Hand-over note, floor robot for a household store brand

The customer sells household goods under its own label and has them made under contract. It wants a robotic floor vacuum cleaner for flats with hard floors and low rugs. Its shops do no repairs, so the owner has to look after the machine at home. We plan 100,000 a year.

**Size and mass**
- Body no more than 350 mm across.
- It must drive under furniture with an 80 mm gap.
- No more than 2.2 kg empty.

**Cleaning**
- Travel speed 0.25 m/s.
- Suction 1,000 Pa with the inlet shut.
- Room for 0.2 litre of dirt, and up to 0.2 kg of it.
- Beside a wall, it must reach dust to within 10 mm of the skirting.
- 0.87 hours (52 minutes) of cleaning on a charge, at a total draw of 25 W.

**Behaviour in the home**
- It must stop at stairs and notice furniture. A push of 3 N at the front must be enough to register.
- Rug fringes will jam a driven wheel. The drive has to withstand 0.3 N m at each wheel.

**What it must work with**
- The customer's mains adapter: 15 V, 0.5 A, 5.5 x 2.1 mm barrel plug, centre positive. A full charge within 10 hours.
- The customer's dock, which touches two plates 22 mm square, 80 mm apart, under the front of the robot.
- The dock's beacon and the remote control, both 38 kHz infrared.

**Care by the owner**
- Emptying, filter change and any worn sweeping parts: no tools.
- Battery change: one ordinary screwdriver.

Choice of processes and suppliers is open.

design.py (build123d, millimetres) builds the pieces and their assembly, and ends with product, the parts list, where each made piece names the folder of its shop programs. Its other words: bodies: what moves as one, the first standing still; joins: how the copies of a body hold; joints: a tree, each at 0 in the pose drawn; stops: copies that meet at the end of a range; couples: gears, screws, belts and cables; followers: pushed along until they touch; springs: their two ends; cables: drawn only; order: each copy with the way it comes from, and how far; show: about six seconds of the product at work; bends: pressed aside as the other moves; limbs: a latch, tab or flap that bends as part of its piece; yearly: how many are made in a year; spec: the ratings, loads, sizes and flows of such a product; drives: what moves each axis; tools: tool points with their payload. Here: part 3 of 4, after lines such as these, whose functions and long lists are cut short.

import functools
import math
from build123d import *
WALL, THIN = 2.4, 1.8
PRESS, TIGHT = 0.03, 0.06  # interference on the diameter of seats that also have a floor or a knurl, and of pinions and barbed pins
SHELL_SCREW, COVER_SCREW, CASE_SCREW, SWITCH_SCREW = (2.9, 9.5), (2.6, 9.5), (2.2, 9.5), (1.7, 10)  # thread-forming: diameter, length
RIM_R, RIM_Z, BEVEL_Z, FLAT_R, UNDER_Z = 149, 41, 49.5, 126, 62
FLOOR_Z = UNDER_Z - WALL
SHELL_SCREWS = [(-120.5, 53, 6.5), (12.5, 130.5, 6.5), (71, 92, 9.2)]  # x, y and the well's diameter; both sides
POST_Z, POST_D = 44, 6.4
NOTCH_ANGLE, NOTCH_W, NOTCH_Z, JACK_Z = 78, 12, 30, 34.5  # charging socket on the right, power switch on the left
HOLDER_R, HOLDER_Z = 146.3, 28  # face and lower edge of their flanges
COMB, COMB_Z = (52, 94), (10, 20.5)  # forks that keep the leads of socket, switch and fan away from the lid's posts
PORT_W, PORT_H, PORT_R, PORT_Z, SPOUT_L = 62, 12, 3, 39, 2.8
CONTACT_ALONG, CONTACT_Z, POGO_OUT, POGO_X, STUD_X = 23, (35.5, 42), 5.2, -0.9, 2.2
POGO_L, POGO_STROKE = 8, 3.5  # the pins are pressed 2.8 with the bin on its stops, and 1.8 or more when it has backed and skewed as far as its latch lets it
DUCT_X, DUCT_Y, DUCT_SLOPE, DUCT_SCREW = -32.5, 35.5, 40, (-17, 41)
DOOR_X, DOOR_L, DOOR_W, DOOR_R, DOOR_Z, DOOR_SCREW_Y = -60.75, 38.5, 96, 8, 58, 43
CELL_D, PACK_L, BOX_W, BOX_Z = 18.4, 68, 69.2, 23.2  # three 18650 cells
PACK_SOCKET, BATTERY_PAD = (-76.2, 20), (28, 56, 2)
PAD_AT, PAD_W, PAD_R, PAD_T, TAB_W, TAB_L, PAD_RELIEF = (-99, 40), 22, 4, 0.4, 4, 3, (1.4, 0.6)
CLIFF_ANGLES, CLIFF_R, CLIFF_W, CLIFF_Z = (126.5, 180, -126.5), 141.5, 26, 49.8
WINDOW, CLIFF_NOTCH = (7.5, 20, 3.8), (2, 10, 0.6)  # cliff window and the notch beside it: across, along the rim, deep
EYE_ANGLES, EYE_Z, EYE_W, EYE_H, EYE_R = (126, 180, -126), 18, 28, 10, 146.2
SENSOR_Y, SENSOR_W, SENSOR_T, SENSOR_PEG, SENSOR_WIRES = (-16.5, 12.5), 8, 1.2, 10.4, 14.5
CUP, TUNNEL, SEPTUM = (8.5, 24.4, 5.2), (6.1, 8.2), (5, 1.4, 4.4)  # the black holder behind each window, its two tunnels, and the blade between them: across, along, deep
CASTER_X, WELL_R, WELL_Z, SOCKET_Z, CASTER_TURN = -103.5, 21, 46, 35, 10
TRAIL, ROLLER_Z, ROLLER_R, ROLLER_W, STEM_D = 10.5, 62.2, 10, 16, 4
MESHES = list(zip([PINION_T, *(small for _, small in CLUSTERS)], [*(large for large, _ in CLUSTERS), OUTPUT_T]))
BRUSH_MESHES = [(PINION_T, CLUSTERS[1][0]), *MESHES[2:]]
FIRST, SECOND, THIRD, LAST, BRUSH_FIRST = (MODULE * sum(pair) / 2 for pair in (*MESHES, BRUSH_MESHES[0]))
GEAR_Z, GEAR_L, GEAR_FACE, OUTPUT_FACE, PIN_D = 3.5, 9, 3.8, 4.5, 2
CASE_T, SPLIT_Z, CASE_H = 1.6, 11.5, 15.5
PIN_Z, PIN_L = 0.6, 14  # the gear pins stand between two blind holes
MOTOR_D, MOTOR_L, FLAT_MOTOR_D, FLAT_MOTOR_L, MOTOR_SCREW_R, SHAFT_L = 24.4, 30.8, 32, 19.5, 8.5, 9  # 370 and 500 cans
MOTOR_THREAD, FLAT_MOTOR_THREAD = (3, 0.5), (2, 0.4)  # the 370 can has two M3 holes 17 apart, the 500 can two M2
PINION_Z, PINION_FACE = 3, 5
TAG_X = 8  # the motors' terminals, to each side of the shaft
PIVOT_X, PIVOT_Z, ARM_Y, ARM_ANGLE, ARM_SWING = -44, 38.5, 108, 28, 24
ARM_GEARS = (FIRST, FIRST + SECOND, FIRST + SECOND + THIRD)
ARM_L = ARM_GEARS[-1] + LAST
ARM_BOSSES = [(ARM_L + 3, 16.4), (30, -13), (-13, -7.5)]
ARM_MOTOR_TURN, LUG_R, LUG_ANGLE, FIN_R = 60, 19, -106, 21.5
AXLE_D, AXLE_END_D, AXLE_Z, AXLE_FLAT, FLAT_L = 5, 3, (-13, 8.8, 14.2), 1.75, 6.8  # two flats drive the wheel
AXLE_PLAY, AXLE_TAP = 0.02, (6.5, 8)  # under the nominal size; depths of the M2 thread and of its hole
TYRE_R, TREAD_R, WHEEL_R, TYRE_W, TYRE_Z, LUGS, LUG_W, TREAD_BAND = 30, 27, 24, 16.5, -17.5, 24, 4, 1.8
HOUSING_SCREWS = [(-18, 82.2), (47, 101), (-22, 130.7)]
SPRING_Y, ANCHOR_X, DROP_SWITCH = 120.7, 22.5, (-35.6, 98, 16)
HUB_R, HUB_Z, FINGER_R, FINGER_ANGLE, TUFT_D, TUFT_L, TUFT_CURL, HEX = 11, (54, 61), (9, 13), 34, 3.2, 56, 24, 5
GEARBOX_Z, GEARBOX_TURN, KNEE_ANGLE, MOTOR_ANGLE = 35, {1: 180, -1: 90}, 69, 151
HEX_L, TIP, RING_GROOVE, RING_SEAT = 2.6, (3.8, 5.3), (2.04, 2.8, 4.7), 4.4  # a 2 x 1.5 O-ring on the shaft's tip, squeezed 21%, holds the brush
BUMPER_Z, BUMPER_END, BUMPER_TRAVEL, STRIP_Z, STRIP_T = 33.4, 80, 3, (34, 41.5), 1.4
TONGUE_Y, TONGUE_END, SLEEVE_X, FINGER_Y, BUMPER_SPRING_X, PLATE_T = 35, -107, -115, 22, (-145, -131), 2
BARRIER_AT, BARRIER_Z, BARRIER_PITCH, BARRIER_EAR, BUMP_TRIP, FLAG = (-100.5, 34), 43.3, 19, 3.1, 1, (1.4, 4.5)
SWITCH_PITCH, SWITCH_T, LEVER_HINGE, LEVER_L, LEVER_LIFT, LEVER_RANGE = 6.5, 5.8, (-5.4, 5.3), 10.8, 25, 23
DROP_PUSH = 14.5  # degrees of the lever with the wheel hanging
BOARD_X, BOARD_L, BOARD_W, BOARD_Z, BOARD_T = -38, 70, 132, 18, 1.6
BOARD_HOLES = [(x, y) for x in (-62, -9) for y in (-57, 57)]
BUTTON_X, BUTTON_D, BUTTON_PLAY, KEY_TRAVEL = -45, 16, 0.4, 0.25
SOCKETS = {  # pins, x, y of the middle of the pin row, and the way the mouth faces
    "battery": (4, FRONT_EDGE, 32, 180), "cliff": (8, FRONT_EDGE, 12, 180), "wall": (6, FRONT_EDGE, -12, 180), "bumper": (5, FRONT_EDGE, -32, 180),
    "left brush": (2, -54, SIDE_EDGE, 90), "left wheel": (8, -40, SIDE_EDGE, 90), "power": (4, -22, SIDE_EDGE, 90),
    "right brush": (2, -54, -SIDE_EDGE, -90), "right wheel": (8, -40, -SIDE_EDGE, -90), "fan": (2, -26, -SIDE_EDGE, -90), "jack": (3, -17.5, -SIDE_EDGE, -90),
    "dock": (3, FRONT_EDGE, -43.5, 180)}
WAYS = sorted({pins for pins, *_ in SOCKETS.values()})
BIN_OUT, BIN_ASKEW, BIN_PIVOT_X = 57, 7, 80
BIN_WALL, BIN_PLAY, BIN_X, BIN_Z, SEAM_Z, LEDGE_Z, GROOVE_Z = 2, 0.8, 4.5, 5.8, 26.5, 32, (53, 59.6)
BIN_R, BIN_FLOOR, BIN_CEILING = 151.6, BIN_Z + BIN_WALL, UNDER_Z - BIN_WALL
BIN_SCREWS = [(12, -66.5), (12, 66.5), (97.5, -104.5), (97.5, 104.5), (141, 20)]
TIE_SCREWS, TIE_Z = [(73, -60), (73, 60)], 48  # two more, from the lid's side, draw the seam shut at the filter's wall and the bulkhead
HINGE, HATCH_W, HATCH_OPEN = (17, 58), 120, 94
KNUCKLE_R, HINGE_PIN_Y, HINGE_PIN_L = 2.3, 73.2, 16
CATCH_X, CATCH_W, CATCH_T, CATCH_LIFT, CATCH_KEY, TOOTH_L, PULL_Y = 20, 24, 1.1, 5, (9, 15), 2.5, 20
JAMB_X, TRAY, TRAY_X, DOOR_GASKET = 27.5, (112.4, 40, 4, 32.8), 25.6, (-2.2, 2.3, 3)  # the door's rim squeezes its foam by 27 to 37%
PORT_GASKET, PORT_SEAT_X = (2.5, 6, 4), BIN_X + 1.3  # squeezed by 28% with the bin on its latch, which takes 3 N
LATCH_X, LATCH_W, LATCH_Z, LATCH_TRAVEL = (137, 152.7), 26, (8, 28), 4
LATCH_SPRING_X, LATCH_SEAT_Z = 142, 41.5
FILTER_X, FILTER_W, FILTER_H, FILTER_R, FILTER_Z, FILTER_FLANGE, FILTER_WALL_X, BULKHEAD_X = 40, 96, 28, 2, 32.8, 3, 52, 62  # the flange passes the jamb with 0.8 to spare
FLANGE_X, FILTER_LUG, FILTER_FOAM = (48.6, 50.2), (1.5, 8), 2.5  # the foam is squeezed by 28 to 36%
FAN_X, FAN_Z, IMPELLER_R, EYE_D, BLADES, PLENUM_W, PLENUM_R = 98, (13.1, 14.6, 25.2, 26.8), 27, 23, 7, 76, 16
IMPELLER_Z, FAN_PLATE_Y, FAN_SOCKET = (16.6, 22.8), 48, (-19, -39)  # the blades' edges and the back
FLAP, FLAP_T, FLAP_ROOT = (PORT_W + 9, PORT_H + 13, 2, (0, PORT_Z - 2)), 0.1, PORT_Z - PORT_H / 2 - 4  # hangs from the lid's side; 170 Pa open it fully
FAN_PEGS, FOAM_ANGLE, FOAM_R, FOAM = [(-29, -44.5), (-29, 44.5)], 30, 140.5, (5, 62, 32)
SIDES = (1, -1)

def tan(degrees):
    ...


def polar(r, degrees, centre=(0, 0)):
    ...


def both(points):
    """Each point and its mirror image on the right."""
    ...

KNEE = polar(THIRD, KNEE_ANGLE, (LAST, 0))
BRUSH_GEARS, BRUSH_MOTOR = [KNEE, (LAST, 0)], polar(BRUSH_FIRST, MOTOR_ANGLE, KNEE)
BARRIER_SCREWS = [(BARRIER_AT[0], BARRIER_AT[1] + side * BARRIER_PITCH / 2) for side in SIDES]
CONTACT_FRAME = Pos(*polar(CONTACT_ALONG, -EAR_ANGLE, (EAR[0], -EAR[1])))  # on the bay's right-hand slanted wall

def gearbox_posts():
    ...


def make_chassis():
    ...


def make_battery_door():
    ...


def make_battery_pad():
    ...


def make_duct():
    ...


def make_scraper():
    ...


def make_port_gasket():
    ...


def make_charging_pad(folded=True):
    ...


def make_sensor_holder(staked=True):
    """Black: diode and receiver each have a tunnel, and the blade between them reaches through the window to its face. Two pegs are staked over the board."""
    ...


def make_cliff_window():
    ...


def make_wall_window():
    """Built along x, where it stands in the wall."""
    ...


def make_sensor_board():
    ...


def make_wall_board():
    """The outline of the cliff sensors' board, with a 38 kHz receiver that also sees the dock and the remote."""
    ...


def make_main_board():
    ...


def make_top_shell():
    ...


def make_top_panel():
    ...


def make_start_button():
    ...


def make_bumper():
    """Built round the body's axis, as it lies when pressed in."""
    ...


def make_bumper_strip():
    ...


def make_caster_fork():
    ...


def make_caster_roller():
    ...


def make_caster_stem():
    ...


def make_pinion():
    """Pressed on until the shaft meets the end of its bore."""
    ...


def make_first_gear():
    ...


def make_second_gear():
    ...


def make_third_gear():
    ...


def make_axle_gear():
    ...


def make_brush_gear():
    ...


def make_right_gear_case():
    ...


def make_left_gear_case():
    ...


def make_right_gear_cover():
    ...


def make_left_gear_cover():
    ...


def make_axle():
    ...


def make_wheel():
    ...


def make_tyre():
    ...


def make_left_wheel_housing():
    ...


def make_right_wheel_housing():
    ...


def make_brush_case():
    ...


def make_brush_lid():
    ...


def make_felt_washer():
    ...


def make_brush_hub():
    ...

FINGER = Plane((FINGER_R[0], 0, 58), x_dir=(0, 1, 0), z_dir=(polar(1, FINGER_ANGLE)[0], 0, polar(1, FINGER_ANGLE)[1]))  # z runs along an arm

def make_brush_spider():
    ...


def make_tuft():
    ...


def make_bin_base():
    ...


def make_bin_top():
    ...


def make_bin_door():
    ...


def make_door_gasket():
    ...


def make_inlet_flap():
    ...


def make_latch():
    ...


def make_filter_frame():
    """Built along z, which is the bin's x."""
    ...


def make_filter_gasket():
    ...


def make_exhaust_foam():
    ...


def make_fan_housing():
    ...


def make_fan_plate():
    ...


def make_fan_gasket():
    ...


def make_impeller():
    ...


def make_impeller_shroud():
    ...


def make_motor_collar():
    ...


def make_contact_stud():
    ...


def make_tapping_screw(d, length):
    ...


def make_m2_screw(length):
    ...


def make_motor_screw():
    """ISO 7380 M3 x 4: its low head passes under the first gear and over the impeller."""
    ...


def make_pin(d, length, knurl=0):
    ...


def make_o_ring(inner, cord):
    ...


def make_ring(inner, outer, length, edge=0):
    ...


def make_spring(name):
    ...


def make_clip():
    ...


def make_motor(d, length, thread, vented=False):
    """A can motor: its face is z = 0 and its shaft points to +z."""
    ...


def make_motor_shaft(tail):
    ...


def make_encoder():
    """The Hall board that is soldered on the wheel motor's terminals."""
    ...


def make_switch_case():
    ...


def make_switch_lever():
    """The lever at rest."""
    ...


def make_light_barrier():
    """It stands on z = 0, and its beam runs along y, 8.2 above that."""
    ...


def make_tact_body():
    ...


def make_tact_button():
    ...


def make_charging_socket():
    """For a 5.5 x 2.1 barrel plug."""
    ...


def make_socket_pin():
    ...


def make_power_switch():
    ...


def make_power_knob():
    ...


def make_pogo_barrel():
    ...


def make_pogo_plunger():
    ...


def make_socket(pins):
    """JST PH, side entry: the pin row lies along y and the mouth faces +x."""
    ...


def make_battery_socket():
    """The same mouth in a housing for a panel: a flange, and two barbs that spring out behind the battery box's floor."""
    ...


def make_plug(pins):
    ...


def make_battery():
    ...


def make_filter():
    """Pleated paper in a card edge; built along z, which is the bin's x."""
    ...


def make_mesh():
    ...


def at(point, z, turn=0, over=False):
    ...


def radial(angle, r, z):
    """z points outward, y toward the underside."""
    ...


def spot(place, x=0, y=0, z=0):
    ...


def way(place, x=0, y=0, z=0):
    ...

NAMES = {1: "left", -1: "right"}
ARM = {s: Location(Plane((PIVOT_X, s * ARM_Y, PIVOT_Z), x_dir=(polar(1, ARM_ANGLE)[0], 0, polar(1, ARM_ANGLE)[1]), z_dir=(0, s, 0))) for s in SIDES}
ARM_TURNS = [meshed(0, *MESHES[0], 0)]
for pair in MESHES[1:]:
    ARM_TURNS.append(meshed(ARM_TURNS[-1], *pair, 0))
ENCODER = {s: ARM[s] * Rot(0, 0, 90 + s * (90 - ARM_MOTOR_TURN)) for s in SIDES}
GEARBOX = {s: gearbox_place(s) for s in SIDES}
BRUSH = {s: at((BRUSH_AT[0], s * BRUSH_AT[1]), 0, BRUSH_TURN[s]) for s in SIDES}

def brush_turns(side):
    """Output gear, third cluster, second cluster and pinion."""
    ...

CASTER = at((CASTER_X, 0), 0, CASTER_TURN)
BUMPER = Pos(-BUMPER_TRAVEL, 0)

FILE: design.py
BIN = Pos(BIN_OUT + BIN_PIVOT_X, 0) * Rot(0, 0, BIN_ASKEW) * Pos(-BIN_PIVOT_X, 0)
FAN = BIN * Pos(FAN_X, 0)
UPRIGHT = Location(Plane.YZ)  # what is built along z stands along x
BOARD = at((BOARD_X, 0), BOARD_Z, over=True)
SOCKET = {name: at((x, y), BOARD_Z - BOARD_T, turn, True) for name, (pins, x, y, turn) in SOCKETS.items()}
TACT = at((BUTTON_X, 0), BOARD_Z - BOARD_T, over=True)
CLIFF = [Rot(0, 0, a) * Pos(CLIFF_R, 0, CLIFF_Z) for a in CLIFF_ANGLES]
CUPS = [place * Pos(0, 0, -WINDOW[2]) for place in CLIFF] + [radial(a, EYE_R, EYE_Z) * Rot(0, 0, 90) for a in EYE_ANGLES]
SENSOR = [place * Pos(0, 0, -CUP[2] - SENSOR_T) for place in CUPS]
SWITCH = [at(p, DROP_SWITCH[2] + (0 if s > 0 else SWITCH_T), 90 * s, s < 0) for p, s in zip(both([DROP_SWITCH]), SIDES)]  # the right-hand one lies on its other side
SWITCH_SCREWS = [at((x, y + s * SWITCH_PITCH / 2), z + SWITCH_T) for (x, y, z), s in zip(both([DROP_SWITCH]), SIDES)]
BARRIER = [at(p, BARRIER_Z, over=True) for p in both([BARRIER_AT])]
FAN_PLUG = FAN * at(FAN_SOCKET, FAN_Z[1], -90)
PACK_PLUG = Location(Plane((PACK_SOCKET[0] - 2.4, PACK_SOCKET[1], BOX_Z - 2.35), x_dir=(0, 0, 1), z_dir=(1, 0, 0)))
JACK, POWER = radial(-NOTCH_ANGLE, HOLDER_R, JACK_Z), radial(NOTCH_ANGLE, HOLDER_R, JACK_Z)
POGO = [CONTACT_FRAME * UPRIGHT * Pos(0, z, POGO_X) for z in CONTACT_Z]
STUD = [BIN * CONTACT_FRAME * UPRIGHT * Pos(0, z, STUD_X) * Rot(180, 0, 0) for z in CONTACT_Z]
LUG = polar(LUG_R, LUG_ANGLE + ARM_ANGLE, (PIVOT_X, PIVOT_Z))
SPRINGS = {  # wire, outside diameter, active coils, free and fitted length
    "wheel": (0.7, 5.6, 65, 47, round(ANCHOR_X - 2.5 - LUG[0] - 3, 1)),  # 2.3 to 3 N at the tyre; the robot weighs on each with 6 to 7, so the arms stay on their stops up to the rated torque
    "bumper": (0.35, 4.8, 7, 16, BUMPER_SPRING_X[1] - BUMPER_SPRING_X[0]),  # together 1 N at rest, 1.5 N when the beams are broken, 2.5 N on the stop
    "latch": (0.45, 4.8, 8, 18.5, LATCH_SEAT_Z - LATCH_Z[1])}
INITIAL_TENSION = 2.7  # N, wound into the close coils of the wheel springs
WHEEL_SPRING = {s: Pos(LUG[0] + 3, s * SPRING_Y, LUG[1]) * UPRIGHT for s in SIDES}
BUMPER_SPRING = {s: Pos(BUMPER_SPRING_X[0], s * FINGER_Y, BUMPER_Z + PLATE_T / 2) * UPRIGHT for s in SIDES}
LATCH_SPRING = BIN * Pos(LATCH_SPRING_X, 0, LATCH_Z[1])

if __name__ == "__main__":
    first_gear, second_gear, third_gear, pinion, pin, m3x4 = make_first_gear(), make_second_gear(), make_third_gear(), make_pinion(), make_pin(PIN_D, PIN_L), make_motor_screw()
    large, medium, small = (make_tapping_screw(*size) for size in (SHELL_SCREW, COVER_SCREW, CASE_SCREW))
    can, flat_can, axle, wheel, tyre, axle_gear = make_motor(MOTOR_D, MOTOR_L, MOTOR_THREAD), make_motor(FLAT_MOTOR_D, FLAT_MOTOR_L, FLAT_MOTOR_THREAD), make_axle(), make_wheel(), make_tyre(), make_axle_gear()
    brush_case, brush_lid, brush_gear, hub, spider, tuft = make_brush_case(), make_brush_lid(), make_brush_gear(), make_brush_hub(), make_brush_spider(), make_tuft()
    pad, cliff_window, wall_window, cup, switch, lever = make_charging_pad(), make_cliff_window(), make_wall_window(), make_sensor_holder(), make_switch_case(), make_switch_lever()
    axles, top = [ARM[s] * Pos(ARM_L, 0) for s in SIDES], GEAR_Z + GEAR_L
    assembly = Compound(children=[
        Pos() * make_chassis(),  # Chassis-1
        Pos() * make_top_shell(),  # Top shell-1
        Pos() * make_top_panel(),  # Top panel-1
        Pos(BUTTON_X, 0) * make_start_button(),  # Start button-1
        Pos(DOOR_X, 0, DOOR_Z) * make_battery_door(),  # Battery door-1
        Pos(DOOR_X, 0, DOOR_Z - 1) * make_battery_pad(),  # Battery pad-1
        Pos(DOOR_X, 0, BOX_Z) * make_battery(),  # Battery-1

        PACK_PLUG * make_battery_socket(),  # Battery socket-1
        PACK_PLUG * make_plug(4),  # Battery plug-1
        Pos() * make_duct(),  # Duct-1
        Pos() * make_scraper(),  # Scraper-1
        *[at(p, UNDER_Z) * pad for p in both([PAD_AT])],  # Charging pad
        *[place * cliff_window for place in CLIFF],  # Cliff window
        *[Rot(0, 0, a) * wall_window for a in EYE_ANGLES],  # Wall window
        *[place * cup for place in CUPS],  # Sensor holder
        *[place * make_sensor_board() for place in SENSOR[:3]],  # Sensor board
        *[place * make_wall_board() for place in SENSOR[3:]],  # Wall board
        BOARD * make_main_board(),  # Main board-1
        *[SOCKET[name] * make_socket(2) for name in SOCKETS if SOCKETS[name][0] == 2],  # Socket 2 way
        *[SOCKET[name] * make_socket(3) for name in SOCKETS if SOCKETS[name][0] == 3],  # Socket 3 way
        *[SOCKET[name] * make_socket(4) for name in SOCKETS if SOCKETS[name][0] == 4],  # Socket 4 way
        *[SOCKET[name] * make_socket(5) for name in SOCKETS if SOCKETS[name][0] == 5],  # Socket 5 way
        *[SOCKET[name] * make_socket(6) for name in SOCKETS if SOCKETS[name][0] == 6],  # Socket 6 way
        *[SOCKET[name] * make_socket(8) for name in SOCKETS if SOCKETS[name][0] == 8],  # Socket 8 way
        *[SOCKET[name] * make_plug(2) for name in SOCKETS if SOCKETS[name][0] == 2],  # Plug 2 way
        *[SOCKET[name] * make_plug(3) for name in SOCKETS if SOCKETS[name][0] == 3],  # Plug 3 way
        *[SOCKET[name] * make_plug(4) for name in SOCKETS if SOCKETS[name][0] == 4],  # Plug 4 way
        *[SOCKET[name] * make_plug(5) for name in SOCKETS if SOCKETS[name][0] == 5],  # Plug 5 way
        *[SOCKET[name] * make_plug(6) for name in SOCKETS if SOCKETS[name][0] == 6],  # Plug 6 way
        *[SOCKET[name] * make_plug(8) for name in SOCKETS if SOCKETS[name][0] == 8],  # Plug 8 way
        TACT * make_tact_body(),  # Start switch-1
        TACT * make_tact_button(),  # Start switch stem-1
        JACK * make_charging_socket(),  # Charging socket-1
        JACK * make_socket_pin(),  # Charging socket pin-1
        POWER * make_power_switch(),  # Power switch-1
        POWER * Pos(-1.5, 0) * make_power_knob(),  # Power switch knob-1
        *[place * make_pogo_barrel() for place in POGO],  # Spring pin barrel
        *[place * make_pogo_plunger() for place in POGO],  # Spring pin plunger
        *[place * switch for place in SWITCH],  # Microswitch
        *[place * at(LEVER_HINGE, 0, -DROP_PUSH) * at(LEVER_HINGE, 0).inverse() * lever for place in SWITCH],  # Microswitch lever
        *[place * make_tapping_screw(*SWITCH_SCREW) for place in SWITCH_SCREWS],  # Switch screw
        *[place * make_light_barrier() for place in BARRIER],  # Light barrier
        BUMPER * make_bumper(),  # Bumper-1
        BUMPER * make_bumper_strip(),  # Bumper strip-1
        *[BUMPER_SPRING[s] * make_spring("bumper") for s in SIDES],  # Bumper spring
        *[at(p, BUMPER_Z - 1) * make_ring(3.2, 9, 0.8) for p in both([(SLEEVE_X, TONGUE_Y)])],  # Bumper washer
        CASTER * make_caster_fork(),  # Caster fork-1
        CASTER * Pos(-TRAIL, 0, ROLLER_Z) * Rot(90, 0, 0) * make_caster_roller(),  # Caster roller-1
        CASTER * Pos(-TRAIL, 14, ROLLER_Z) * Rot(90, 0, 0) * make_pin(PIN_D, 28, 4),  # Roller pin-1
        CASTER * make_caster_stem(),  # Caster stem-1
        CASTER * Pos(0, 0, SOCKET_Z - 0.82) * make_clip(),  # Caster clip-1
        ARM[1] * make_left_gear_case(),  # Left gear case-1
        ARM[-1] * make_right_gear_case(),  # Right gear case-1
        ARM[1] * make_left_gear_cover(),  # Left gear cover-1
        ARM[-1] * make_right_gear_cover(),  # Right gear cover-1
        Pos() * make_left_wheel_housing(),  # Left wheel housing-1
        Pos() * make_right_wheel_housing(),  # Right wheel housing-1
        *[ARM[s] * Rot(0, 0, -s * ARM_MOTOR_TURN) * can for s in SIDES],  # Wheel motor
        *[ARM[s] * make_motor_shaft(MOTOR_L + 6) for s in SIDES],  # Wheel motor shaft
        *[ENCODER[s] * make_encoder() for s in SIDES],  # Encoder board
        *[ARM[s] * Pos(0, 0, -MOTOR_L - 5.7) * make_ring(2 - PRESS, 13, 2.5) for s in SIDES],  # Encoder magnet
        *[ARM[s] * Pos(0, 0, PINION_Z) * pinion for s in SIDES],  # Pinion
        *[GEARBOX[s] * at(BRUSH_MOTOR, PINION_Z, brush_turns(s)[3]) * pinion for s in SIDES],  # Pinion
        *[ARM[s] * at((ARM_GEARS[0], 0), GEAR_Z, ARM_TURNS[0]) * first_gear for s in SIDES],  # First gear
        *[ARM[s] * at((ARM_GEARS[1], 0), top, ARM_TURNS[1], True) * second_gear for s in SIDES],  # Second gear
        *[GEARBOX[s] * at(KNEE, GEAR_Z, brush_turns(s)[2]) * second_gear for s in SIDES],  # Second gear
        *[ARM[s] * at((ARM_GEARS[2], 0), GEAR_Z, ARM_TURNS[2]) * third_gear for s in SIDES],  # Third gear
        *[GEARBOX[s] * at((LAST, 0), top, brush_turns(s)[1], True) * third_gear for s in SIDES],  # Third gear
        *[ARM[s] * Pos(x, 0, PIN_Z) * pin for x in ARM_GEARS for s in SIDES],  # Gear pin
        *[GEARBOX[s] * at(p, PIN_Z) * pin for p in BRUSH_GEARS for s in SIDES],  # Gear pin
        *[place * Rot(0, 0, ARM_TURNS[3]) * axle_gear for place in axles],  # Axle gear
        *[place * axle for place in axles],  # Axle
        *[place * Pos(0, 0, -5.8) * make_ring(AXLE_D + 0.02, 9, 5, 0.3) for place in axles],  # Axle bush
        *[place * Pos(0, 0, CASE_H - 5) * make_ring(AXLE_END_D + 0.02, 6, 4, 0.2) for place in axles],  # End bush
        *[ARM[s] * Pos(0, 0, SPLIT_Z) * make_pin(4, 10, 3.8) for s in SIDES],  # Pivot pin
        *[place * wheel for place in axles],  # Wheel
        *[place * Pos(0, 0, TYRE_Z + TYRE_W / 2) * tyre for place in axles],  # Tyre
        *[place * at((0, 0), AXLE_Z[0] - 1.5, over=True) * make_m2_screw(6) for place in axles],  # Wheel screw
        *[WHEEL_SPRING[s] * make_spring("wheel") for s in SIDES],  # Wheel spring
        *[GEARBOX[s] * brush_case for s in SIDES],  # Brush case
        *[GEARBOX[s] * brush_lid for s in SIDES],  # Brush lid
        *[GEARBOX[s] * at(BRUSH_MOTOR, 0, MOTOR_ANGLE - 90) * flat_can for s in SIDES],  # Brush motor
        *[GEARBOX[s] * at(BRUSH_MOTOR, 0) * make_motor_shaft(FLAT_MOTOR_L) for s in SIDES],  # Brush motor shaft
        *[GEARBOX[s] * Rot(0, 0, brush_turns(s)[0]) * brush_gear for s in SIDES],  # Brush gear
        *[GEARBOX[s] * Pos(0, 0, CASE_H) * make_felt_washer() for s in SIDES],  # Felt washer
        *[BRUSH[s] * Pos(0, 0, HUB_Z[0] - 0.5 + sum(RING_GROOVE[1:]) / 2) * make_o_ring(2, 1.5) for s in SIDES],  # Brush ring
        *[BRUSH[s] * hub for s in SIDES],  # Brush hub
        *[BRUSH[s] * spider for s in SIDES],  # Brush spider
        *[BRUSH[s] * Rot(0, 0, 120 * k) * Location(FINGER.offset(FINGER_R[1])) * tuft for s in SIDES for k in range(3)],  # Tuft
        BIN * make_bin_base(),  # Bin base-1
        BIN * make_bin_top(),  # Bin top-1
        BIN * make_bin_door(),  # Bin door-1
        *[BIN * Pos(HINGE[0], s * HINGE_PIN_Y, HINGE[1]) * Rot(90 * s, 0, 0) * make_pin(PIN_D, HINGE_PIN_L, 4) for s in SIDES],  # Hinge pin
        BIN * Pos(PORT_SEAT_X + BIN_WALL, 0) * UPRIGHT * make_inlet_flap(),  # Inlet flap-1
        BIN * Pos(PORT_SEAT_X - PORT_GASKET[2], 0) * UPRIGHT * make_port_gasket(),  # Port gasket-1
        BIN * Pos(JAMB_X - DOOR_GASKET[2], 0) * UPRIGHT * make_door_gasket(),  # Door gasket-1
        BIN * make_latch(),  # Latch-1
        LATCH_SPRING * make_spring("latch"),  # Latch spring-1
        BIN * UPRIGHT * make_filter_frame(),  # Filter frame-1
        BIN * UPRIGHT * make_filter(),  # Filter-1
        BIN * UPRIGHT * Pos(0, 0, FILTER_X + 1.4) * make_mesh(),  # Mesh-1
        BIN * UPRIGHT * Pos(0, 0, FLANGE_X[1]) * make_filter_gasket(),  # Filter gasket-1
        *[BIN * radial(s * FOAM_ANGLE, FOAM_R - FOAM[0] / 2, BIN_FLOOR + FOAM[2] / 2) * make_exhaust_foam() for s in SIDES],  # Exhaust foam
        FAN * make_fan_housing(),  # Fan housing-1
        FAN * make_fan_plate(),  # Fan plate-1
        BIN * Pos(0, 0, FAN_Z[0] - 2) * make_fan_gasket(),  # Fan gasket-1
        FAN * make_impeller(),  # Impeller-1
        FAN * make_impeller_shroud(),  # Impeller shroud-1
        FAN * at((0, 0), FAN_Z[3], over=True) * make_motor(MOTOR_D, MOTOR_L, MOTOR_THREAD, vented=True),  # Fan motor-1
        FAN * at((0, 0), FAN_Z[3], over=True) * make_motor_shaft(MOTOR_L),  # Fan motor shaft-1
        FAN * make_motor_collar(),  # Motor collar-1
        FAN_PLUG * make_socket(2),  # Fan socket-1
        FAN_PLUG * make_plug(2),  # Fan plug-1
        *[place * make_contact_stud() for place in STUD],  # Contact stud
        *[ARM[s] * at(polar(MOTOR_SCREW_R, a - s * ARM_MOTOR_TURN), CASE_T) * m3x4 for s in SIDES for a in (0, 180)],  # Motor screw
        *[FAN * at(polar(MOTOR_SCREW_R, a), FAN_Z[2], over=True) * m3x4 for a in (0, 180)],  # Motor screw
        *[GEARBOX[s] * at(polar(MOTOR_SCREW_R, a + MOTOR_ANGLE - 90, BRUSH_MOTOR), CASE_T) * make_m2_screw(4) for s in SIDES for a in (0, 180)],  # Brush motor screw
        *[at(p, POST_Z + 2) * large for p in both(SHELL_SCREWS)],  # Shell screw
        *[at(p, PIVOT_Z - 2, over=True) * large for p in both(HOUSING_SCREWS)],  # Shell screw
        *[at(p, BUMPER_Z - 1, over=True) * large for p in both([(SLEEVE_X, TONGUE_Y)])],  # Shell screw
        *[at(p, GEARBOX_Z, over=True) * medium for p in gearbox_posts()],  # Cover screw
        *[at(p, FLOOR_Z - 9 - THIN, over=True) * medium for p in both([DUCT_SCREW])],  # Cover screw
        *[at(p, UNDER_Z - 2.5) * medium for p in both([(DOOR_X, DOOR_SCREW_Y)])],  # Cover screw
        *[BIN * at(p, SEAM_Z + BIN_WALL) * medium for p in BIN_SCREWS],  # Cover screw
        *[BIN * at(p, TIE_Z - BIN_WALL, over=True) * medium for p in TIE_SCREWS],  # Cover screw
        *[at(p, BARRIER_Z - BARRIER_EAR, over=True) * medium for p in both(BARRIER_SCREWS)],  # Cover screw
        *[ARM[s] * at((x, -s * y), CASE_H - 1.8) * small for s in SIDES for x, y in ARM_BOSSES],  # Case screw
        *[at(p, BOARD_Z - BOARD_T, over=True) * small for p in BOARD_HOLES],  # Case screw
    ])

# ---------------------------------------------------------------- the product

BLACK, WHITE = "#1b1b1d plastic", "#ece8dc plastic"


def made(name, material="ABS", finish=BLACK, **more):
    return {name: {"folder": name.lower().replace(" ", "_"), "material": material, "finish": finish, **more}}


def bought(name, what, material=None, finish=None, grams=None, **more):
    return {name: {"bought": what, **({"material": material, "finish": finish, "grams": grams} if material else {}), **more}}


def copies(name, *numbers):
    return [f"{name}-{n}" for n in numbers]


MOTORS = {"Wheel": ("brushed DC motor 370, 12 V, 7000 rpm, 3 W, with rear shaft, both ends knurled", 51, MOTOR_THREAD), "Brush": ("brushed DC motor 500, 12 V, 5600 rpm, 1.2 W, knurled shaft", 45, FLAT_MOTOR_THREAD),
          "Fan": ("brushed DC motor 370, 12 V, 24000 rpm, 14 W, vented can, knurled shaft", 55, MOTOR_THREAD)}
MICROSWITCH, TACTILE = "detector limit switch with long-stroke lever, 13 x 6, 0.35 N, 4 mm travel, with solder pins", "push key switch, surface mount, 6 mm square and 5 high, 1.6 N"
BARREL, SLIDER, POGO_PIN = "DC barrel socket 5.5 x 2.1, slot-in flange, 24 V 2.5 A", "slide switch SPST, slot-in flange, 3 mm travel, 30 V 5 A", "spring-loaded contact pin 3 x 16.2, barbed barrel, 3.5 mm stroke, 3 A"
BRONZE = "sintered bronze SINT-A50, oil-soaked", "bronze, brass-coloured"
PIECES = [
    *[made(name) for name in ("Chassis", "Top shell", "Top panel", "Battery door", "Duct", "Bumper", "Left gear case", "Right gear case", "Left gear cover", "Right gear cover", "Left wheel housing",
                              "Right wheel housing", "Wheel", "Bin base", "Bin top", "Bin door", "Fan housing", "Fan plate")],
    *[made(name, finish=WHITE) for name in ("Filter frame", "Impeller", "Impeller shroud")], made("Latch", finish="#e2590f plastic"),
    made("Start button", "PC", "grey plastic"), made("Cliff window", "PC", "clear"), made("Wall window", "PC", "#101014 plastic"),
    made("Sensor holder", set=True),  # its carbon black stops infrared
    *[made(name, "acetal (POM)") for name in ("Caster fork", "Brush case", "Brush lid")], made("Caster roller", "PA6"), made("Brush hub", "PP"),
    *[made(name, "PA6", WHITE) for name in ("Pinion", "Second gear", "Axle gear", "Brush gear")], *[made(name, "acetal (POM)", WHITE) for name in ("First gear", "Third gear")],
    *[made(name, "TPE", "black rubber") for name in ("Tyre", "Scraper", "Brush spider")], made("Bumper strip", "rubber EPDM", "black rubber"), made("Motor collar", "rubber EPDM", "black rubber"),
    *[made(name, "foam", "dark grey foam") for name in ("Battery pad", "Door gasket", "Filter gasket", "Fan gasket", "Exhaust foam")], made("Port gasket", "foam", "black foam"),
    made("Felt washer", "felt", "black felt"), made("Inlet flap", "PET", "clear", flexible=True),
    made("Charging pad", "brass C260", "nickel", set=True), made("Contact stud", "brass C260", "brass"), made("Caster stem", "cold-heading steel C10C", "zinc steel"),
    made("Axle", "free-cutting steel 11SMnPb30", "steel", threads=[{"male": False, "d": 2, "pitch": 0.4, "from": [0, 0, AXLE_Z[0]], "to": [0, 0, AXLE_Z[0] + AXLE_TAP[0]]}]),
    *[made(name, "spring steel", "steel") for name in ("Wheel spring", "Bumper spring", "Latch spring")], *[made(name, "FR4", "green") for name in ("Main board", "Sensor board", "Wall board")],
    *[bought(f"{use} motor", what, "steel", "zinc steel", grams, threads=[{"male": False, "d": d, "pitch": pitch, "from": [x, 0, 0], "to": [x, 0, -3]} for x in (-MOTOR_SCREW_R, MOTOR_SCREW_R)])
      for use, (what, grams, (d, pitch)) in MOTORS.items()],
    *[bought(f"{use} motor shaft", what, "steel", "steel", 1) for use, (what, *_) in MOTORS.items()],
    bought("Encoder board", "Hall encoder board for 370 motors, 3.3 V, with socket", "FR4", "green plastic", 2), bought("Encoder magnet", "plastic-bonded ferrite encoder disc 13 x 2.5, 12 poles", "ferrite", "dark grey plastic", 1.5),
    bought("Battery", "Li-ion battery pack 3S1P 18650, 11.1 V 2600 mAh, with protection board and thermistor", "cells in PVC sleeve", "blue plastic", 155),
    bought("Battery socket", "connector socket, PH type, 4 pins, snap-in panel housing, 2 A a pin", "pa6", WHITE, 0.6), bought("Battery plug", "connector plug JST PH, 4 pins, keyed, 2 A a pin", "pa6", WHITE, 0.32),
    bought("Fan socket", "connector socket, PH type, 2 pins, wire to wire, self-adhesive, 2 A a pin", "pa6", WHITE, 0.24), bought("Fan plug", "connector plug JST PH, 2 pins, keyed, 2 A a pin", "pa6", WHITE, 0.16),
    bought("Light barrier", "slotted optical sensor TCST2103, 3.1 gap, with mounting ears", "pc", "black plastic", 0.9),
    bought("Microswitch", MICROSWITCH, "pbt", "black plastic", 0.5), bought("Microswitch lever", MICROSWITCH, "stainless steel 301", "stainless steel", 0.1),
    bought("Start switch", TACTILE, "pa6", "black plastic", 0.25), bought("Start switch stem", TACTILE, "pom", "grey plastic", 0.03),
    bought("Charging socket", BARREL, "pbt", "black plastic", 1.3), bought("Charging socket pin", BARREL, "brass", "nickel", 0.3),
    bought("Power switch", SLIDER, "pbt", "black plastic", 1.5), bought("Power switch knob", SLIDER, "pom", "black plastic", 0.1),
    bought("Spring pin barrel", POGO_PIN, "brass", "brass", 0.3), bought("Spring pin plunger", POGO_PIN, "brass", "brass", 0.15),
    *[bought(f"Socket {n} way", f"connector socket JST PH, {n} pins, side entry, 2 A a pin", "pa6", WHITE, 0.12 * n) for n in WAYS],
    *[bought(f"Plug {n} way", f"connector plug JST PH, {n} pins, keyed, 2 A a pin", "pa6", WHITE, 0.08 * n) for n in WAYS],
    bought("Tuft", "nylon bristle tuft 3.2 x 63", "nylon", "#2a2826 plastic", 0.3, flexible=True),
    bought("Filter", "pleated HEPA filter paper pack 93 x 25 x 11, porous", "filter paper", "white paper", 8), bought("Mesh", "woven nylon filter mesh, porous", "nylon mesh", "white fabric", 0.5),
    bought("Axle bush", "sintered bronze bush 5 x 9 x 5", *BRONZE, 1.45), bought("End bush", "sintered bronze bush 3 x 6 x 4", *BRONZE, 0.56),
    bought("Gear pin", "ISO2338 2x14"), bought("Caster clip", "DIN6799 3.2"), bought("Brush ring", "ORING 2x1.5"),
    bought("Pivot pin", "knurled dowel pin 4 x 10, straight knurl at one end", "steel", "zinc steel", 1), bought("Roller pin", "knurled dowel pin 2 x 28, straight knurl at one end", "steel", "zinc steel", 0.7),
    bought("Hinge pin", "knurled dowel pin 2 x 16, straight knurl at one end", "steel", "zinc steel", 0.4),
    bought("Bumper washer", "large or penny washer ISO7093 M3, 9 x 0.8, zinc steel", "steel", "zinc steel", 0.35),
    bought("Motor screw", "ISO7380 M3x4"), bought("Brush motor screw", "ISO7045 M2x4"), bought("Wheel screw", "ISO7045 M2x6"),  # the motors' screws come with a locking patch on the thread
    *[bought(name, f"TAPPING {d}x{length}") for name, (d, length) in (("Shell screw", SHELL_SCREW), ("Cover screw", COVER_SCREW), ("Case screw", CASE_SCREW), ("Switch screw", SWITCH_SCREW))]]

X, Y, Z = [1, 0, 0], [0, 1, 0], [0, 0, 1]
INSIDE, BIN_BACK, BIN_FRONT = [0, 0, -1], way(BIN, 1), way(BIN, -1)
bodies, joins, joints, stops, couples, followers, springs, drives, bends, cables, groups = {"frame": ["Chassis-1"]}, [], [], [], [], [], [], [], [], [], []


def joint(name, kind, on, members, point, axis, **more):
    bodies[name] = members
    joints.append({"name": name, "type": kind, "on": on, "moves": name, "at": point, "axis": axis, **more})


def join(kind, holder, *held):
    joins.extend([copy, holder, kind] for copy in held)


def put(what, come_from=None, travel=40):
    return {"put": [what] if isinstance(what, str) else what, **({"from": come_from, "travel": travel} if come_from else {})}


def group(name, *steps):
    groups.append({"group": name, "steps": list(steps)})


def train(names, gears, meshes):
    """Each joint follows the one before it, from the output back to the motor."""
    for k, (small, large) in enumerate(reversed(meshes)):
        couples.append({"follows": names[k + 1], "drive": names[k], "ratio": -large / small, "between": [gears[k + 1], gears[k]]})


def spring(name, copy, place, first, second):
    springs.append({"copy": copy, "from": [first, spot(place)], "to": [second, spot(place, z=SPRINGS[name][4])]})


for n, s in enumerate(SIDES, 1):
    side, out, back = NAMES[s], [0, s, 0], [0, -s, 0]
    arm, case, cover, housing = f"{side} arm", *(f"{side.title()} {piece}-1" for piece in ("gear case", "gear cover", "wheel housing"))
    pins, motor_screws, case_screws = copies("Gear pin", n, n + 2, n + 4), copies("Motor screw", 2 * n - 1, 2 * n), copies("Case screw", 3 * n - 2, 3 * n - 1, 3 * n)
    first, second, third = f"First gear-{n}", f"Second gear-{n}", f"Third gear-{n}"
    motor, shaft, gear, pinion_copy = f"Wheel motor-{n}", f"Wheel motor shaft-{n}", f"Axle gear-{n}", f"Pinion-{n}"
    joint(arm, "hinge", "frame", [case, cover, motor, *(f"{piece}-{n}" for piece in ("Encoder board", "Axle bush", "End bush", "Pivot pin")), *pins, *motor_screws, *case_screws], spot(ARM[s]), Y, range=[0, ARM_SWING])
    joint(f"{side} wheel", "hinge", arm, [f"{piece}-{n}" for piece in ("Axle", "Axle gear", "Wheel", "Tyre", "Wheel screw")], spot(ARM[s], ARM_L), Y)
    stages = [f"{side} {stage} gear" for stage in ("first", "second", "third")]
    for name, copy, x in zip(stages, (first, second, third), ARM_GEARS):
        joint(name, "hinge", arm, [copy], spot(ARM[s], x, 0, 8), Y)
    joint(f"{side} wheel rotor", "hinge", arm, [shaft, pinion_copy, f"Encoder magnet-{n}"], spot(ARM[s]), Y)
    train([f"{side} wheel", *stages[::-1], f"{side} wheel rotor"], [gear, third, second, first, pinion_copy], MESHES)
    drives.append({"joint": f"{side} wheel", "by": [motor, shaft], "rated": 0.1, "peak": 0.3, "speed": 480})  # 0.0156 N m/A x 54.4 x 0.66, at the bridge's 0.59 A; the caster and the scraper's horns pass a square step of 5
    stops += [{"joint": arm, "at": 0, "between": [case, "Chassis-1"]}, {"joint": arm, "at": ARM_SWING, "between": [case, housing]}]
    spring("wheel", f"Wheel spring-{n}", WHEEL_SPRING[s], arm, "frame")
    joint(f"{side} drop switch", "hinge", "frame", [f"Microswitch lever-{n}"], spot(SWITCH[n - 1], *LEVER_HINGE, SWITCH_T / 2), way(SWITCH[n - 1], z=-1), range=[-DROP_PUSH, LEVER_RANGE - DROP_PUSH])
    followers.append({"joint": f"{side} drop switch", "between": [f"Microswitch lever-{n}", case], "toward": -1})
    join("press", case, f"Axle bush-{n}", *pins)
    join("press", cover, f"End bush-{n}", f"Pivot pin-{n}")
    join("press", shaft, pinion_copy, f"Encoder magnet-{n}")
    join("solder", motor, f"Encoder board-{n}")
    join("press", f"Axle-{n}", gear)
    join("glue", f"Axle-{n}", f"Wheel screw-{n}")  # thread lock
    join("press", f"Wheel-{n}", f"Tyre-{n}")
    group(f"{side} axle", put(f"Axle-{n}"), put(gear, out))
    group(f"{side} cover", put(cover), put(f"End bush-{n}", back), put(f"Pivot pin-{n}", out))
    group(f"{side} tyred wheel", put(f"Wheel-{n}"), put(f"Tyre-{n}", out))
    group(f"{side} wheel arm", put(case), put(f"Axle bush-{n}", back), put(pins, out), put([motor, shaft], back, 50), put(motor_screws, out), put(pinion_copy, out), put(f"Encoder board-{n}", back), put(f"Encoder magnet-{n}", back),
          put([first, third], out), put(second, out), put(f"@{side} axle", out), put(f"@{side} cover", out), put(case_screws, out), put(f"@{side} tyred wheel", back, 50), put(f"Wheel screw-{n}", back))
    group(f"{side} housing", put(housing), put([f"Microswitch-{n}", f"Microswitch lever-{n}"], Z), put(f"Switch screw-{n}", Z))

    # side brush
    case, lid, motor, shaft, gear, pinion_copy = *(f"Brush {piece}-{n}" for piece in ("case", "lid", "motor", "motor shaft", "gear")), f"Pinion-{n + 2}"
    second, third, pins, tufts = f"Second gear-{n + 2}", f"Third gear-{n + 2}", copies("Gear pin", n + 6, n + 8), copies("Tuft", 3 * n - 2, 3 * n - 1, 3 * n)
    stages = [f"{side} brush {stage}" for stage in ("third gear", "second gear", "rotor")]
    joint(f"{side} brush", "hinge", "frame", [gear, f"Brush ring-{n}", f"Brush hub-{n}", f"Brush spider-{n}", *tufts], spot(GEARBOX[s], z=12), Z)
    for name, members, point in zip(stages, ([third], [second], [shaft, pinion_copy]), ((LAST, 0), KNEE, BRUSH_MOTOR)):
        joint(name, "hinge", "frame", members, spot(GEARBOX[s], *point, 5), Z)
    train([f"{side} brush", *stages], [gear, third, second, pinion_copy], BRUSH_MESHES)
    drives.append({"joint": f"{side} brush", "by": [motor, shaft], "rated": 0.035, "peak": 0.16, "speed": 850})
    bends += [[copy, f"Tyre-{n}"] for copy in tufts]
    join("press", case, lid, *pins)  # in the robot the lid is clamped against the brush's dish as well
    join("press", shaft, pinion_copy)
    join("press", f"Brush ring-{n}", f"Brush hub-{n}")
    join("overmould", f"Brush spider-{n}", f"Brush hub-{n}", *tufts)
    group(f"{side} brush drive", put(case), put(pins, Z), put([motor, shaft], INSIDE), put(copies("Brush motor screw", 2 * n - 1, 2 * n), Z), put(pinion_copy, Z), put([second, gear], Z), put(third, Z), put(lid, Z), put(f"Felt washer-{n}", Z), put(f"Brush ring-{n}", Z))
    group(f"{side} side brush", put(f"Brush spider-{n}"), put(f"Brush hub-{n}", INSIDE), *(put(copy, way(BRUSH[s] * Rot(0, 0, 120 * k) * Location(FINGER), z=1), 15) for k, copy in enumerate(tufts)))

    # the bumper's springs, and the spring pins that feed the fan
    spring("bumper", f"Bumper spring-{n}", BUMPER_SPRING[s], "bumper", "frame")
    joint(f"spring pin {n}", "slide", "frame", [f"Spring pin plunger-{n}"], spot(POGO[n - 1]), way(POGO[n - 1], z=-1), range=[0, POGO_STROKE])
    followers.append({"joint": f"spring pin {n}", "between": [f"Spring pin plunger-{n}", f"Contact stud-{n}"], "toward": -1})

joint("caster swivel", "hinge", "frame", ["Caster fork-1", "Roller pin-1", "Caster stem-1", "Caster clip-1"], spot(CASTER, z=WELL_Z - 5), Z)
joint("caster roller", "hinge", "caster swivel", ["Caster roller-1"], spot(CASTER, -TRAIL, 0, ROLLER_Z), way(CASTER, y=1))
joint("bumper", "slide", "frame", ["Bumper-1", "Bumper strip-1"], [SLEEVE_X, 0, BUMPER_Z + 1], X, range=[0, BUMPER_TRAVEL])
joint("start button", "slide", "frame", ["Start button-1"], spot(TACT, z=5 + BUTTON_PLAY), Z, range=[0, BUTTON_PLAY + KEY_TRAVEL], holds_by="hand")
joint("start switch", "slide", "frame", ["Start switch stem-1"], spot(TACT, z=5), Z, range=[0, KEY_TRAVEL])
followers.append({"joint": "start switch", "between": ["Start switch stem-1", "Start button-1"], "toward": -1})
joint("power switch", "slide", "frame", ["Power switch knob-1"], spot(POWER), way(POWER, 1), range=[0, 3])
joint("bin", "turn-slide", "frame", ["Bin base-1", "Bin top-1", "Filter frame-1", "Filter-1", "Mesh-1", "Filter gasket-1", "Door gasket-1", "Fan housing-1", "Fan plate-1", "Fan gasket-1", "Fan motor-1", "Motor collar-1", "Latch spring-1",
                                     *copies("Exhaust foam", 1, 2), "Fan socket-1", "Fan plug-1", *copies("Contact stud", 1, 2), *copies("Hinge pin", 1, 2), *copies("Motor screw", 5, 6), *copies("Cover screw", *range(11, 18))],
      spot(BIN, BIN_PIVOT_X, 0, SEAM_Z), X, about=Z, range={"slide": [-BIN_OUT, 100], "turn": [-2 * BIN_ASKEW, 0]}, comes_out=True, holds_by="hand", after={"bin.turn": -BIN_ASKEW, "latch": LATCH_TRAVEL})
joint("latch", "slide", "bin", ["Latch-1"], spot(BIN, LATCH_SPRING_X, 0, LATCH_Z[1]), Z, range=[0, LATCH_TRAVEL])
joint("bin door", "hinge", "bin", ["Bin door-1", "Inlet flap-1", "Port gasket-1"], spot(BIN, HINGE[0], 0, HINGE[1]), way(BIN, y=1), range=[0, HATCH_OPEN], holds_by=["Bin door-1", "Bin top-1"], after={"bin.turn": -BIN_ASKEW, "door catch": CATCH_LIFT})
joint("fan", "hinge", "bin", ["Fan motor shaft-1", "Impeller-1", "Impeller shroud-1"], spot(FAN, z=FAN_Z[3]), Z)
drives.append({"joint": "fan", "by": ["Fan motor-1", "Fan motor shaft-1"], "rated": 0.005, "peak": 0.01, "speed": 84000})  # 14,000 rpm while cleaning; with the inlet shut 15,200 rpm give 1,108 Pa
stops += [{"joint": "bumper", "at": at_mm, "between": ["Bumper-1", "Chassis-1"]} for at_mm in (0, BUMPER_TRAVEL)]
stops += [{"joint": "latch", "at": 0, "between": ["Latch-1", "Bin top-1"]}, {"joint": "latch", "at": LATCH_TRAVEL, "between": ["Latch-1", "Bin base-1"]},
          {"joint": "bin door", "at": 0, "between": ["Bin door-1", "Bin top-1"]}, {"joint": "bin door", "at": HATCH_OPEN, "between": ["Bin door-1", "Bin base-1"]}]
bends.append(["Port gasket-1", "Chassis-1"])  # the bay's wall squeezes it as the bin goes home
spring("latch", "Latch spring-1", LATCH_SPRING, "latch", "bin")
LIMBS = [{"name": "door catch", "of": "Bin door-1", "box": [[BIN_X + BIN_WALL + 0.2, -CATCH_W, 0], [CATCH_X + 5, CATCH_W, BIN_FLOOR + 3]], "at": spot(BIN, BIN_X + BIN_WALL + 0.2, 0, BIN_FLOOR + 1), "axis": way(BIN, y=-1), "range": [0, CATCH_LIFT]},
         {"name": "flap", "of": "Inlet flap-1", "box": [[-PORT_W, FLAP_ROOT, -1], [PORT_W, UNDER_Z, 1]], "at": spot(BIN, PORT_SEAT_X + BIN_WALL + FLAP_T / 2, 0, FLAP_ROOT), "axis": way(BIN, y=1), "range": [0, 60]}]

SOCKET_COPIES, PLUG_COPIES = ([f"{kind} {pins} way-{k + 1}" for pins in WAYS for k in range(sum(s[0] == pins for s in SOCKETS.values()))] for kind in ("Socket", "Plug"))
SOCKET_ORDER = [name for pins in WAYS for name in SOCKETS if SOCKETS[name][0] == pins]
join("solder", "Main board-1", "Start switch-1", *SOCKET_COPIES)
joins += [[plug, socket, "press"] for plug, socket in zip([*PLUG_COPIES, "Battery plug-1", "Fan plug-1"], [*SOCKET_COPIES, "Battery socket-1", "Fan socket-1"])]  # the plugs' own friction locks

for k, (board, window) in enumerate(zip([*copies("Sensor board", 1, 2, 3), *copies("Wall board", 1, 2, 3)], [*copies("Cliff window", 1, 2, 3), *copies("Wall window", 1, 2, 3)]), 1):
    join("stake", f"Sensor holder-{k}", board)
    join("glue", window, f"Sensor holder-{k}")
join("press", "Chassis-1", "Scraper-1", *copies("Spring pin barrel", 1, 2))
join("snap", "Chassis-1", "Battery socket-1")
join("stake", "Chassis-1", *copies("Charging pad", 1, 2))  # their tabs are folded over
join("glue", "Chassis-1", *copies("Cliff window", 1, 2, 3))
join("glue", "Top shell-1", *copies("Wall window", 1, 2, 3))
join("press", "Caster fork-1", "Roller pin-1", "Caster stem-1")
join("press", "Bin base-1", *copies("Contact stud", 1, 2), *copies("Hinge pin", 1, 2))
join("snap", "Bin base-1", "Filter frame-1")
join("glue", "Fan plate-1", "Fan socket-1")
join("press", "Fan motor shaft-1", "Impeller-1")
join("glue", "Filter frame-1", "Mesh-1", "Filter-1", "Filter gasket-1")  # one cartridge, drawn out by its tab through the bin's door and changed whole
join("glue", "Bin top-1", "Door gasket-1", *copies("Exhaust foam", 1, 2))
joins += [["Caster clip-1", "Caster stem-1", "snap"], ["Top panel-1", "Top shell-1", "glue"], ["Battery pad-1", "Battery door-1", "glue"], ["Port gasket-1", "Bin door-1", "glue"], ["Bumper strip-1", "Bumper-1", "glue"],
          ["Inlet flap-1", "Bin door-1", "glue"], ["Fan gasket-1", "Fan plate-1", "glue"], ["Impeller shroud-1", "Impeller-1", "weld"], ["Fan housing-1", "Fan plate-1", "weld"], ["Motor collar-1", "Fan motor-1", "press"]]

OUTWARD, INWARD = ([way(Rot(0, 0, a), sign) for a in EYE_ANGLES] for sign in (1, -1))
for n in (1, 2, 3):
    group(f"cliff sensor {n}", put(f"Sensor holder-{n}"), put(f"Sensor board-{n}", INSIDE), put(f"Cliff window-{n}", Z))
    group(f"wall sensor {n}", put(f"Sensor holder-{n + 3}"), put(f"Wall board-{n}", INWARD[n - 1]), put(f"Wall window-{n}", OUTWARD[n - 1]))
group("caster", put("Caster fork-1"), put("Caster stem-1", Z), put("Caster roller-1", Z), put("Roller pin-1", way(CASTER, y=1)))
group("bumper bar", put("Bumper-1"), put("Bumper strip-1", Z), put(copies("Bumper spring", 1, 2), X))
group("board", put("Main board-1"), put(SOCKET_COPIES, INSIDE), put(["Start switch-1", "Start switch stem-1"], INSIDE))
group("lid", put("Top shell-1"), put("Top panel-1", INSIDE), put("Start button-1", Z), *(put(f"@wall sensor {n}", INWARD[n - 1], 20) for n in (1, 2, 3)))
group("door", put("Battery door-1"), put("Battery pad-1", INSIDE))
group("rotor", put("Impeller-1"), put("Impeller shroud-1", INSIDE))
group("fan unit", put("Fan housing-1"), put(["Fan motor-1", "Fan motor shaft-1"], Z), put(copies("Motor screw", 5, 6), INSIDE), put("@rotor", INSIDE), put("Fan plate-1", INSIDE), put("Fan gasket-1", INSIDE), put("Motor collar-1", Z), put("Fan socket-1", Z))
group("bin floor", put("Bin base-1"), put(copies("Contact stud", 1, 2), way(STUD[0], z=1), 10))
group("filter", put("Filter frame-1"), put("Mesh-1", BIN_BACK), put("Filter-1", BIN_BACK), put("Filter gasket-1", BIN_BACK))
group("hatch", put("Bin door-1"), put("Inlet flap-1", BIN_BACK), put("Port gasket-1", BIN_FRONT))
# The top lies still with what is loose in it; the base brings only its pressed studs, and is plugged in by their long leads first. Filter, gasket and door go in from the front, square onto their seats
group("dust bin", put("Bin top-1"), put("@fan unit", Z, 60), put(copies("Exhaust foam", 1, 2), Z), put("Latch-1", Z), put("Latch spring-1", Z), put("Fan plug-1", way(FAN_PLUG, 1), 6), put("@bin floor", Z, 70),
      put(copies("Cover screw", *range(11, 16)), Z, 50), put(copies("Cover screw", 16, 17), INSIDE, 60), put("@filter", BIN_FRONT, 60), put("Door gasket-1", BIN_FRONT),
      {"put": ["@hatch"], "path": [[0, 0, 1.2], way(BIN, -40)]}, *(put(f"Hinge pin-{n}", way(BIN, y=s), 20) for n, s in enumerate(SIDES, 1)))
ORDER = [
    *groups, put("Chassis-1"), put(copies("Charging pad", 1, 2), Z), put("Scraper-1", INSIDE, 70), put("Duct-1", INSIDE, 70), put(copies("Cover screw", 7, 8), INSIDE, 60), put("Battery socket-1", Z, 50),
    *(put(f"@cliff sensor {n}", INSIDE, 60) for n in (1, 2, 3)), *(put([f"Spring pin barrel-{n}", f"Spring pin plunger-{n}"], way(POGO[0], z=1), 20) for n in (1, 2)),
    put(["Charging socket-1", "Charging socket pin-1"], INSIDE), put(["Power switch-1", "Power switch knob-1"], INSIDE), put("@caster", Z), put("Caster clip-1", way(CASTER, -1), 8),
    put("@left brush drive", INSIDE, 60), put("@right brush drive", INSIDE, 60), put(copies("Cover screw", *range(1, 7)), INSIDE, 50),
    put("@left wheel arm", INSIDE, 100), put("@right wheel arm", INSIDE, 100), put("@left housing", INSIDE), put("@right housing", INSIDE), put(copies("Shell screw", *range(7, 13)), INSIDE, 50), put(copies("Wheel spring", 1, 2), INSIDE),
    put(copies("Light barrier", 1, 2), INSIDE), put(copies("Cover screw", *range(18, 22)), INSIDE), put("@bumper bar", INSIDE, 50), put(copies("Bumper washer", 1, 2), INSIDE), put(copies("Shell screw", 13, 14), INSIDE, 50),
    put("@board", INSIDE), put(copies("Case screw", 7, 8, 9, 10), INSIDE), *(put(plug, way(SOCKET[name], 1), 6) for plug, name in zip(PLUG_COPIES, SOCKET_ORDER)),
    put("@lid", INSIDE, 60), put(copies("Shell screw", *range(1, 7)), Z), put("Battery plug-1", Z, 50), put("Battery-1", Z, 60), put("@door", Z), put(copies("Cover screw", 9, 10), Z),
    put("@left side brush", Z), put("@right side brush", Z), put("@dust bin", BIN_BACK, 120)]


def lead(d, colour, start, *corners, body="frame", first=None):
    """A wire from its terminal round the corners, each with a bend of a good three diameters; first: the body of its start, if that is another."""
    points = [Vector(*p) for p in (start, *corners)]
    ways = [(b - a).normalized() for a, b in zip(points, points[1:])]
    through = [(points[0], ways[0])]
    for corner, before, after in zip(points[1:], ways, ways[1:]):
        reach = max(3.3 * d * tan(before.get_angle(after) / 2), 1)
        through += [(corner - before * reach, before), (corner + after * reach, after)]
    through.append((points[-1], ways[-1]))
    cables.append({"d": d, "finish": f"{colour} plastic", "through": [[first if first and k < 2 else body, [round(v, 2) for v in p], [round(v, 3) for v in w]] for k, (p, w) in enumerate(through)]})


def plug_end(name, pin, reach=7):
    """The last two corners of a wire that ends at that pin of a plug."""
    y = 2 * pin - SOCKETS[name][0] - 1
    return spot(SOCKET[name], 8 + reach, y, 2.4), spot(SOCKET[name], 8, y, 2.4)


# Rails. Pack: 11.1 V (9 to 12.6), 2 A running and 4 A at most, over doubled wires and pins and a plug in its own box, through the 5 A fuse and the power switch, which cuts every drive.
#   Input: 15 V, 0.5 A from the barrel socket or the dock pads, through diodes to a charger chip (0.36 A, then 12.6 V +-1%; 8 hours) that needs no controller and wakes a flat pack; it works with the power switch on.
#   Logic: 3.3 V, 0.5 A from the step-down converter, which two diodes feed from the pack or the input.
# Wheel motors (0.27 A, limited to 0.59 A to spare the gears): one DRV8870 each; the grey three-core leads beside their pairs carry the encoders' 3.3 V and signals to the controller.
# Brush motors (0.15 A, 0.6 A stalled) and fan (1.5 A at 8.8 V on average, which the controller holds; 9.4 A stalled): a low-side transistor, a diode and a shunt each, by which the controller stops them above 0.35 and 2 A;
#   resettable fuses of 0.2 and 2 A stand behind that. The brushes' leads are crossed on the right, so that both sweep inward; the fan's pair goes over the spring pins and studs.
# Drop switches (which count as lifted only while the wheel's current is low), light barriers of the bumper and cliff sensors (three cores each): controller inputs.
# Wall sensors (four cores each): their 38 kHz receivers also give the bearing of dock and remote. The pack's own board reads its thermistor. The beeper is heard through the wheel wells.
POLES, RUN_Z = ((1, "red", 1), (2, "black", -1)), 14
LID_LOOP = [(-112, -48, 10.5), (-96, -48, 10.5)]  # slack to lift the top shell before it is unplugged
for n, s in enumerate(SIDES):
    side = NAMES[s]
    for d, colour, k in ((1.2, "red", -1), (1.6, "grey", 0), (1.2, "black", 1)):
        x, y, z = spot(ENCODER[s], 4 * k, -9.6, -MOTOR_L - 4.4)
        lead(d, colour, (x, y, z), (-25 + 1.6 * k, y, z), (-25 + 1.6 * k, s * 76, RUN_Z), *plug_end(f"{side} wheel", 5.5 + 2.5 * k, 8), first=f"{side} arm")
    for pin, colour, k in POLES:
        x, y, z = spot(SWITCH[n], 5.08 * k * s, -5, SWITCH_T / 2)
        notch = DROP_SWITCH[0] + 11.4 + k
        lead(1, "green", (x, y, z), (notch, y, z - 1), (notch, s * 90.5, RUN_Z), (notch, s * (81 + k), RUN_Z), *plug_end(f"{side} wheel", 3 - pin, 12 + k))
        x, y, z = spot(GEARBOX[s] * at(BRUSH_MOTOR, 0, MOTOR_ANGLE - 90), k * s * TAG_X, 0, -FLAT_MOTOR_L - 2.2)
        lead(1.2, colour, (x, y, z), (-76, s * 75 + k, 12), *plug_end(f"{side} brush", pin, 7 + k))
        x, y, z = spot(POWER if s > 0 else JACK, 2.5 * k, -8, -6 if s > 0 else -10)
        for end, high in ((2 * pin - 1, 18 + k), (2 * pin, 14 + k)) if s > 0 else ((pin, 18 + k),):
            lead(1.4, "red" if s > 0 else colour, (x, y, z), (x, y, high), (COMB[0], s * 108, high), (COMB[0], s * 87.5, high), (0, s * 80, high - 1), *plug_end("power" if s > 0 else "jack", end, 9))
    x, y, z = spot(BARRIER[n], 1.27, 3.8 * s, -3)
    (bend, goal, _), end = plug_end("bumper", 4.5 - 3 * n, 12)
    rise = [(bend, y, 53), (bend, y, RUN_Z + 8)] if s > 0 else [(bend, goal, 53)]
    lead(1.8, "blue", (x, y, z), (x, y, 53), *rise, (bend, goal, RUN_Z), end)
    x, y = PAD_AT[0] + PAD_W / 2 - 2, s * PAD_AT[1]
    lead(1.2, POLES[n][1], (x, y, FLOOR_Z - PAD_T), (x, y, 24), (x - 2, y - s * 8, RUN_Z + 2), *plug_end("dock", n + 1, 8))
for pin, colour, k in POLES:
    x, y, z = spot(POGO[pin - 1], z=-11)
    lead(1.4, colour, (x, y, z), spot(POGO[pin - 1], z=-17 - k), (COMB[0], -106, 13 + k), (COMB[0], -87.5, 13 + k), (0, -80, 13 + k), *plug_end("fan", pin, 11))
    tag, tail, z = spot(FAN, k * (TAG_X - 0.2), -1, FAN_Z[3] + MOTOR_L + 1.3), spot(FAN_PLUG, -0.3, k, 4.8), CONTACT_Z[pin - 1]
    lead(1.3, colour, tag, spot(FAN, 2.5 * k, -14, tag[2]), spot(FAN, 2 * k, -26, tag[2]), spot(FAN, 2 * k - 4, -30, 40), (*tail[:2], 34), tail, body="bin")
    lead(1.3, colour, spot(STUD[pin - 1], z=-2.7), spot(BIN, 94, -88, z), spot(BIN, 116, -44, z), spot(BIN, 118, -48, 19 + 2 * k), spot(BIN, 96, -80, 17 + 2 * k), spot(FAN_PLUG, 20, k, 2.4), spot(FAN_PLUG, 8, k, 2.4), body="bin")  # a loop, to plug it in with the bin open
for pin, colour in enumerate(("red", "red", "black", "black"), 1):
    x, y, high, low = PACK_SOCKET[0], PACK_SOCKET[1] + 2 * pin - 5, 32.2 + 1.4 * pin, BOX_Z + 1.2
    lead(1.4, colour, (x, y, BOX_Z - 3.7), (x, y, RUN_Z), (-87, y, RUN_Z), *plug_end("battery", 5 - pin, 12))
    bend, back, end = -25 - 1.5 * pin, x + 3.6 - 1.5 * pin, 1 + 2.5 * pin
    lead(1.4, colour, (x, y, BOX_Z + 5.65), (x, y, high), (x, bend, high), (back, bend, low), (back, end, low), (DOOR_X - 4.6, end, low))  # 100 long and folded beside the pack, which is laid on the robot to be plugged in
for k, (cliff, wall) in enumerate(zip(CLIFF_ANGLES, EYE_ANGLES)):
    x, y, z = spot(SENSOR[k], 0, -SENSOR_WIRES)
    bypass = [] if k == 1 else [(-88, (1 - k) * 62, 10.5)]
    lead(1.8, "orange", (x, y, z), (x, y, 31), (*polar(124, cliff - 4), 29), (*polar(122, cliff - 4), 10.5), *bypass, *plug_end("cliff", 2 + 2.5 * k, 14))
    lead(2, "yellow", *(spot(SENSOR[k + 3], 0, -SENSOR_WIRES, -back) for back in (0, 11)), (*polar(116, wall + 5), 10.5), *(bypass or LID_LOOP), *plug_end("wall", 1.5 + 2 * k, 18))

RUNNING = {"left wheel": 720, "right wheel": 720, "left brush": 1440, "right brush": -1440, "fan": 7200, "caster roller": 2160}
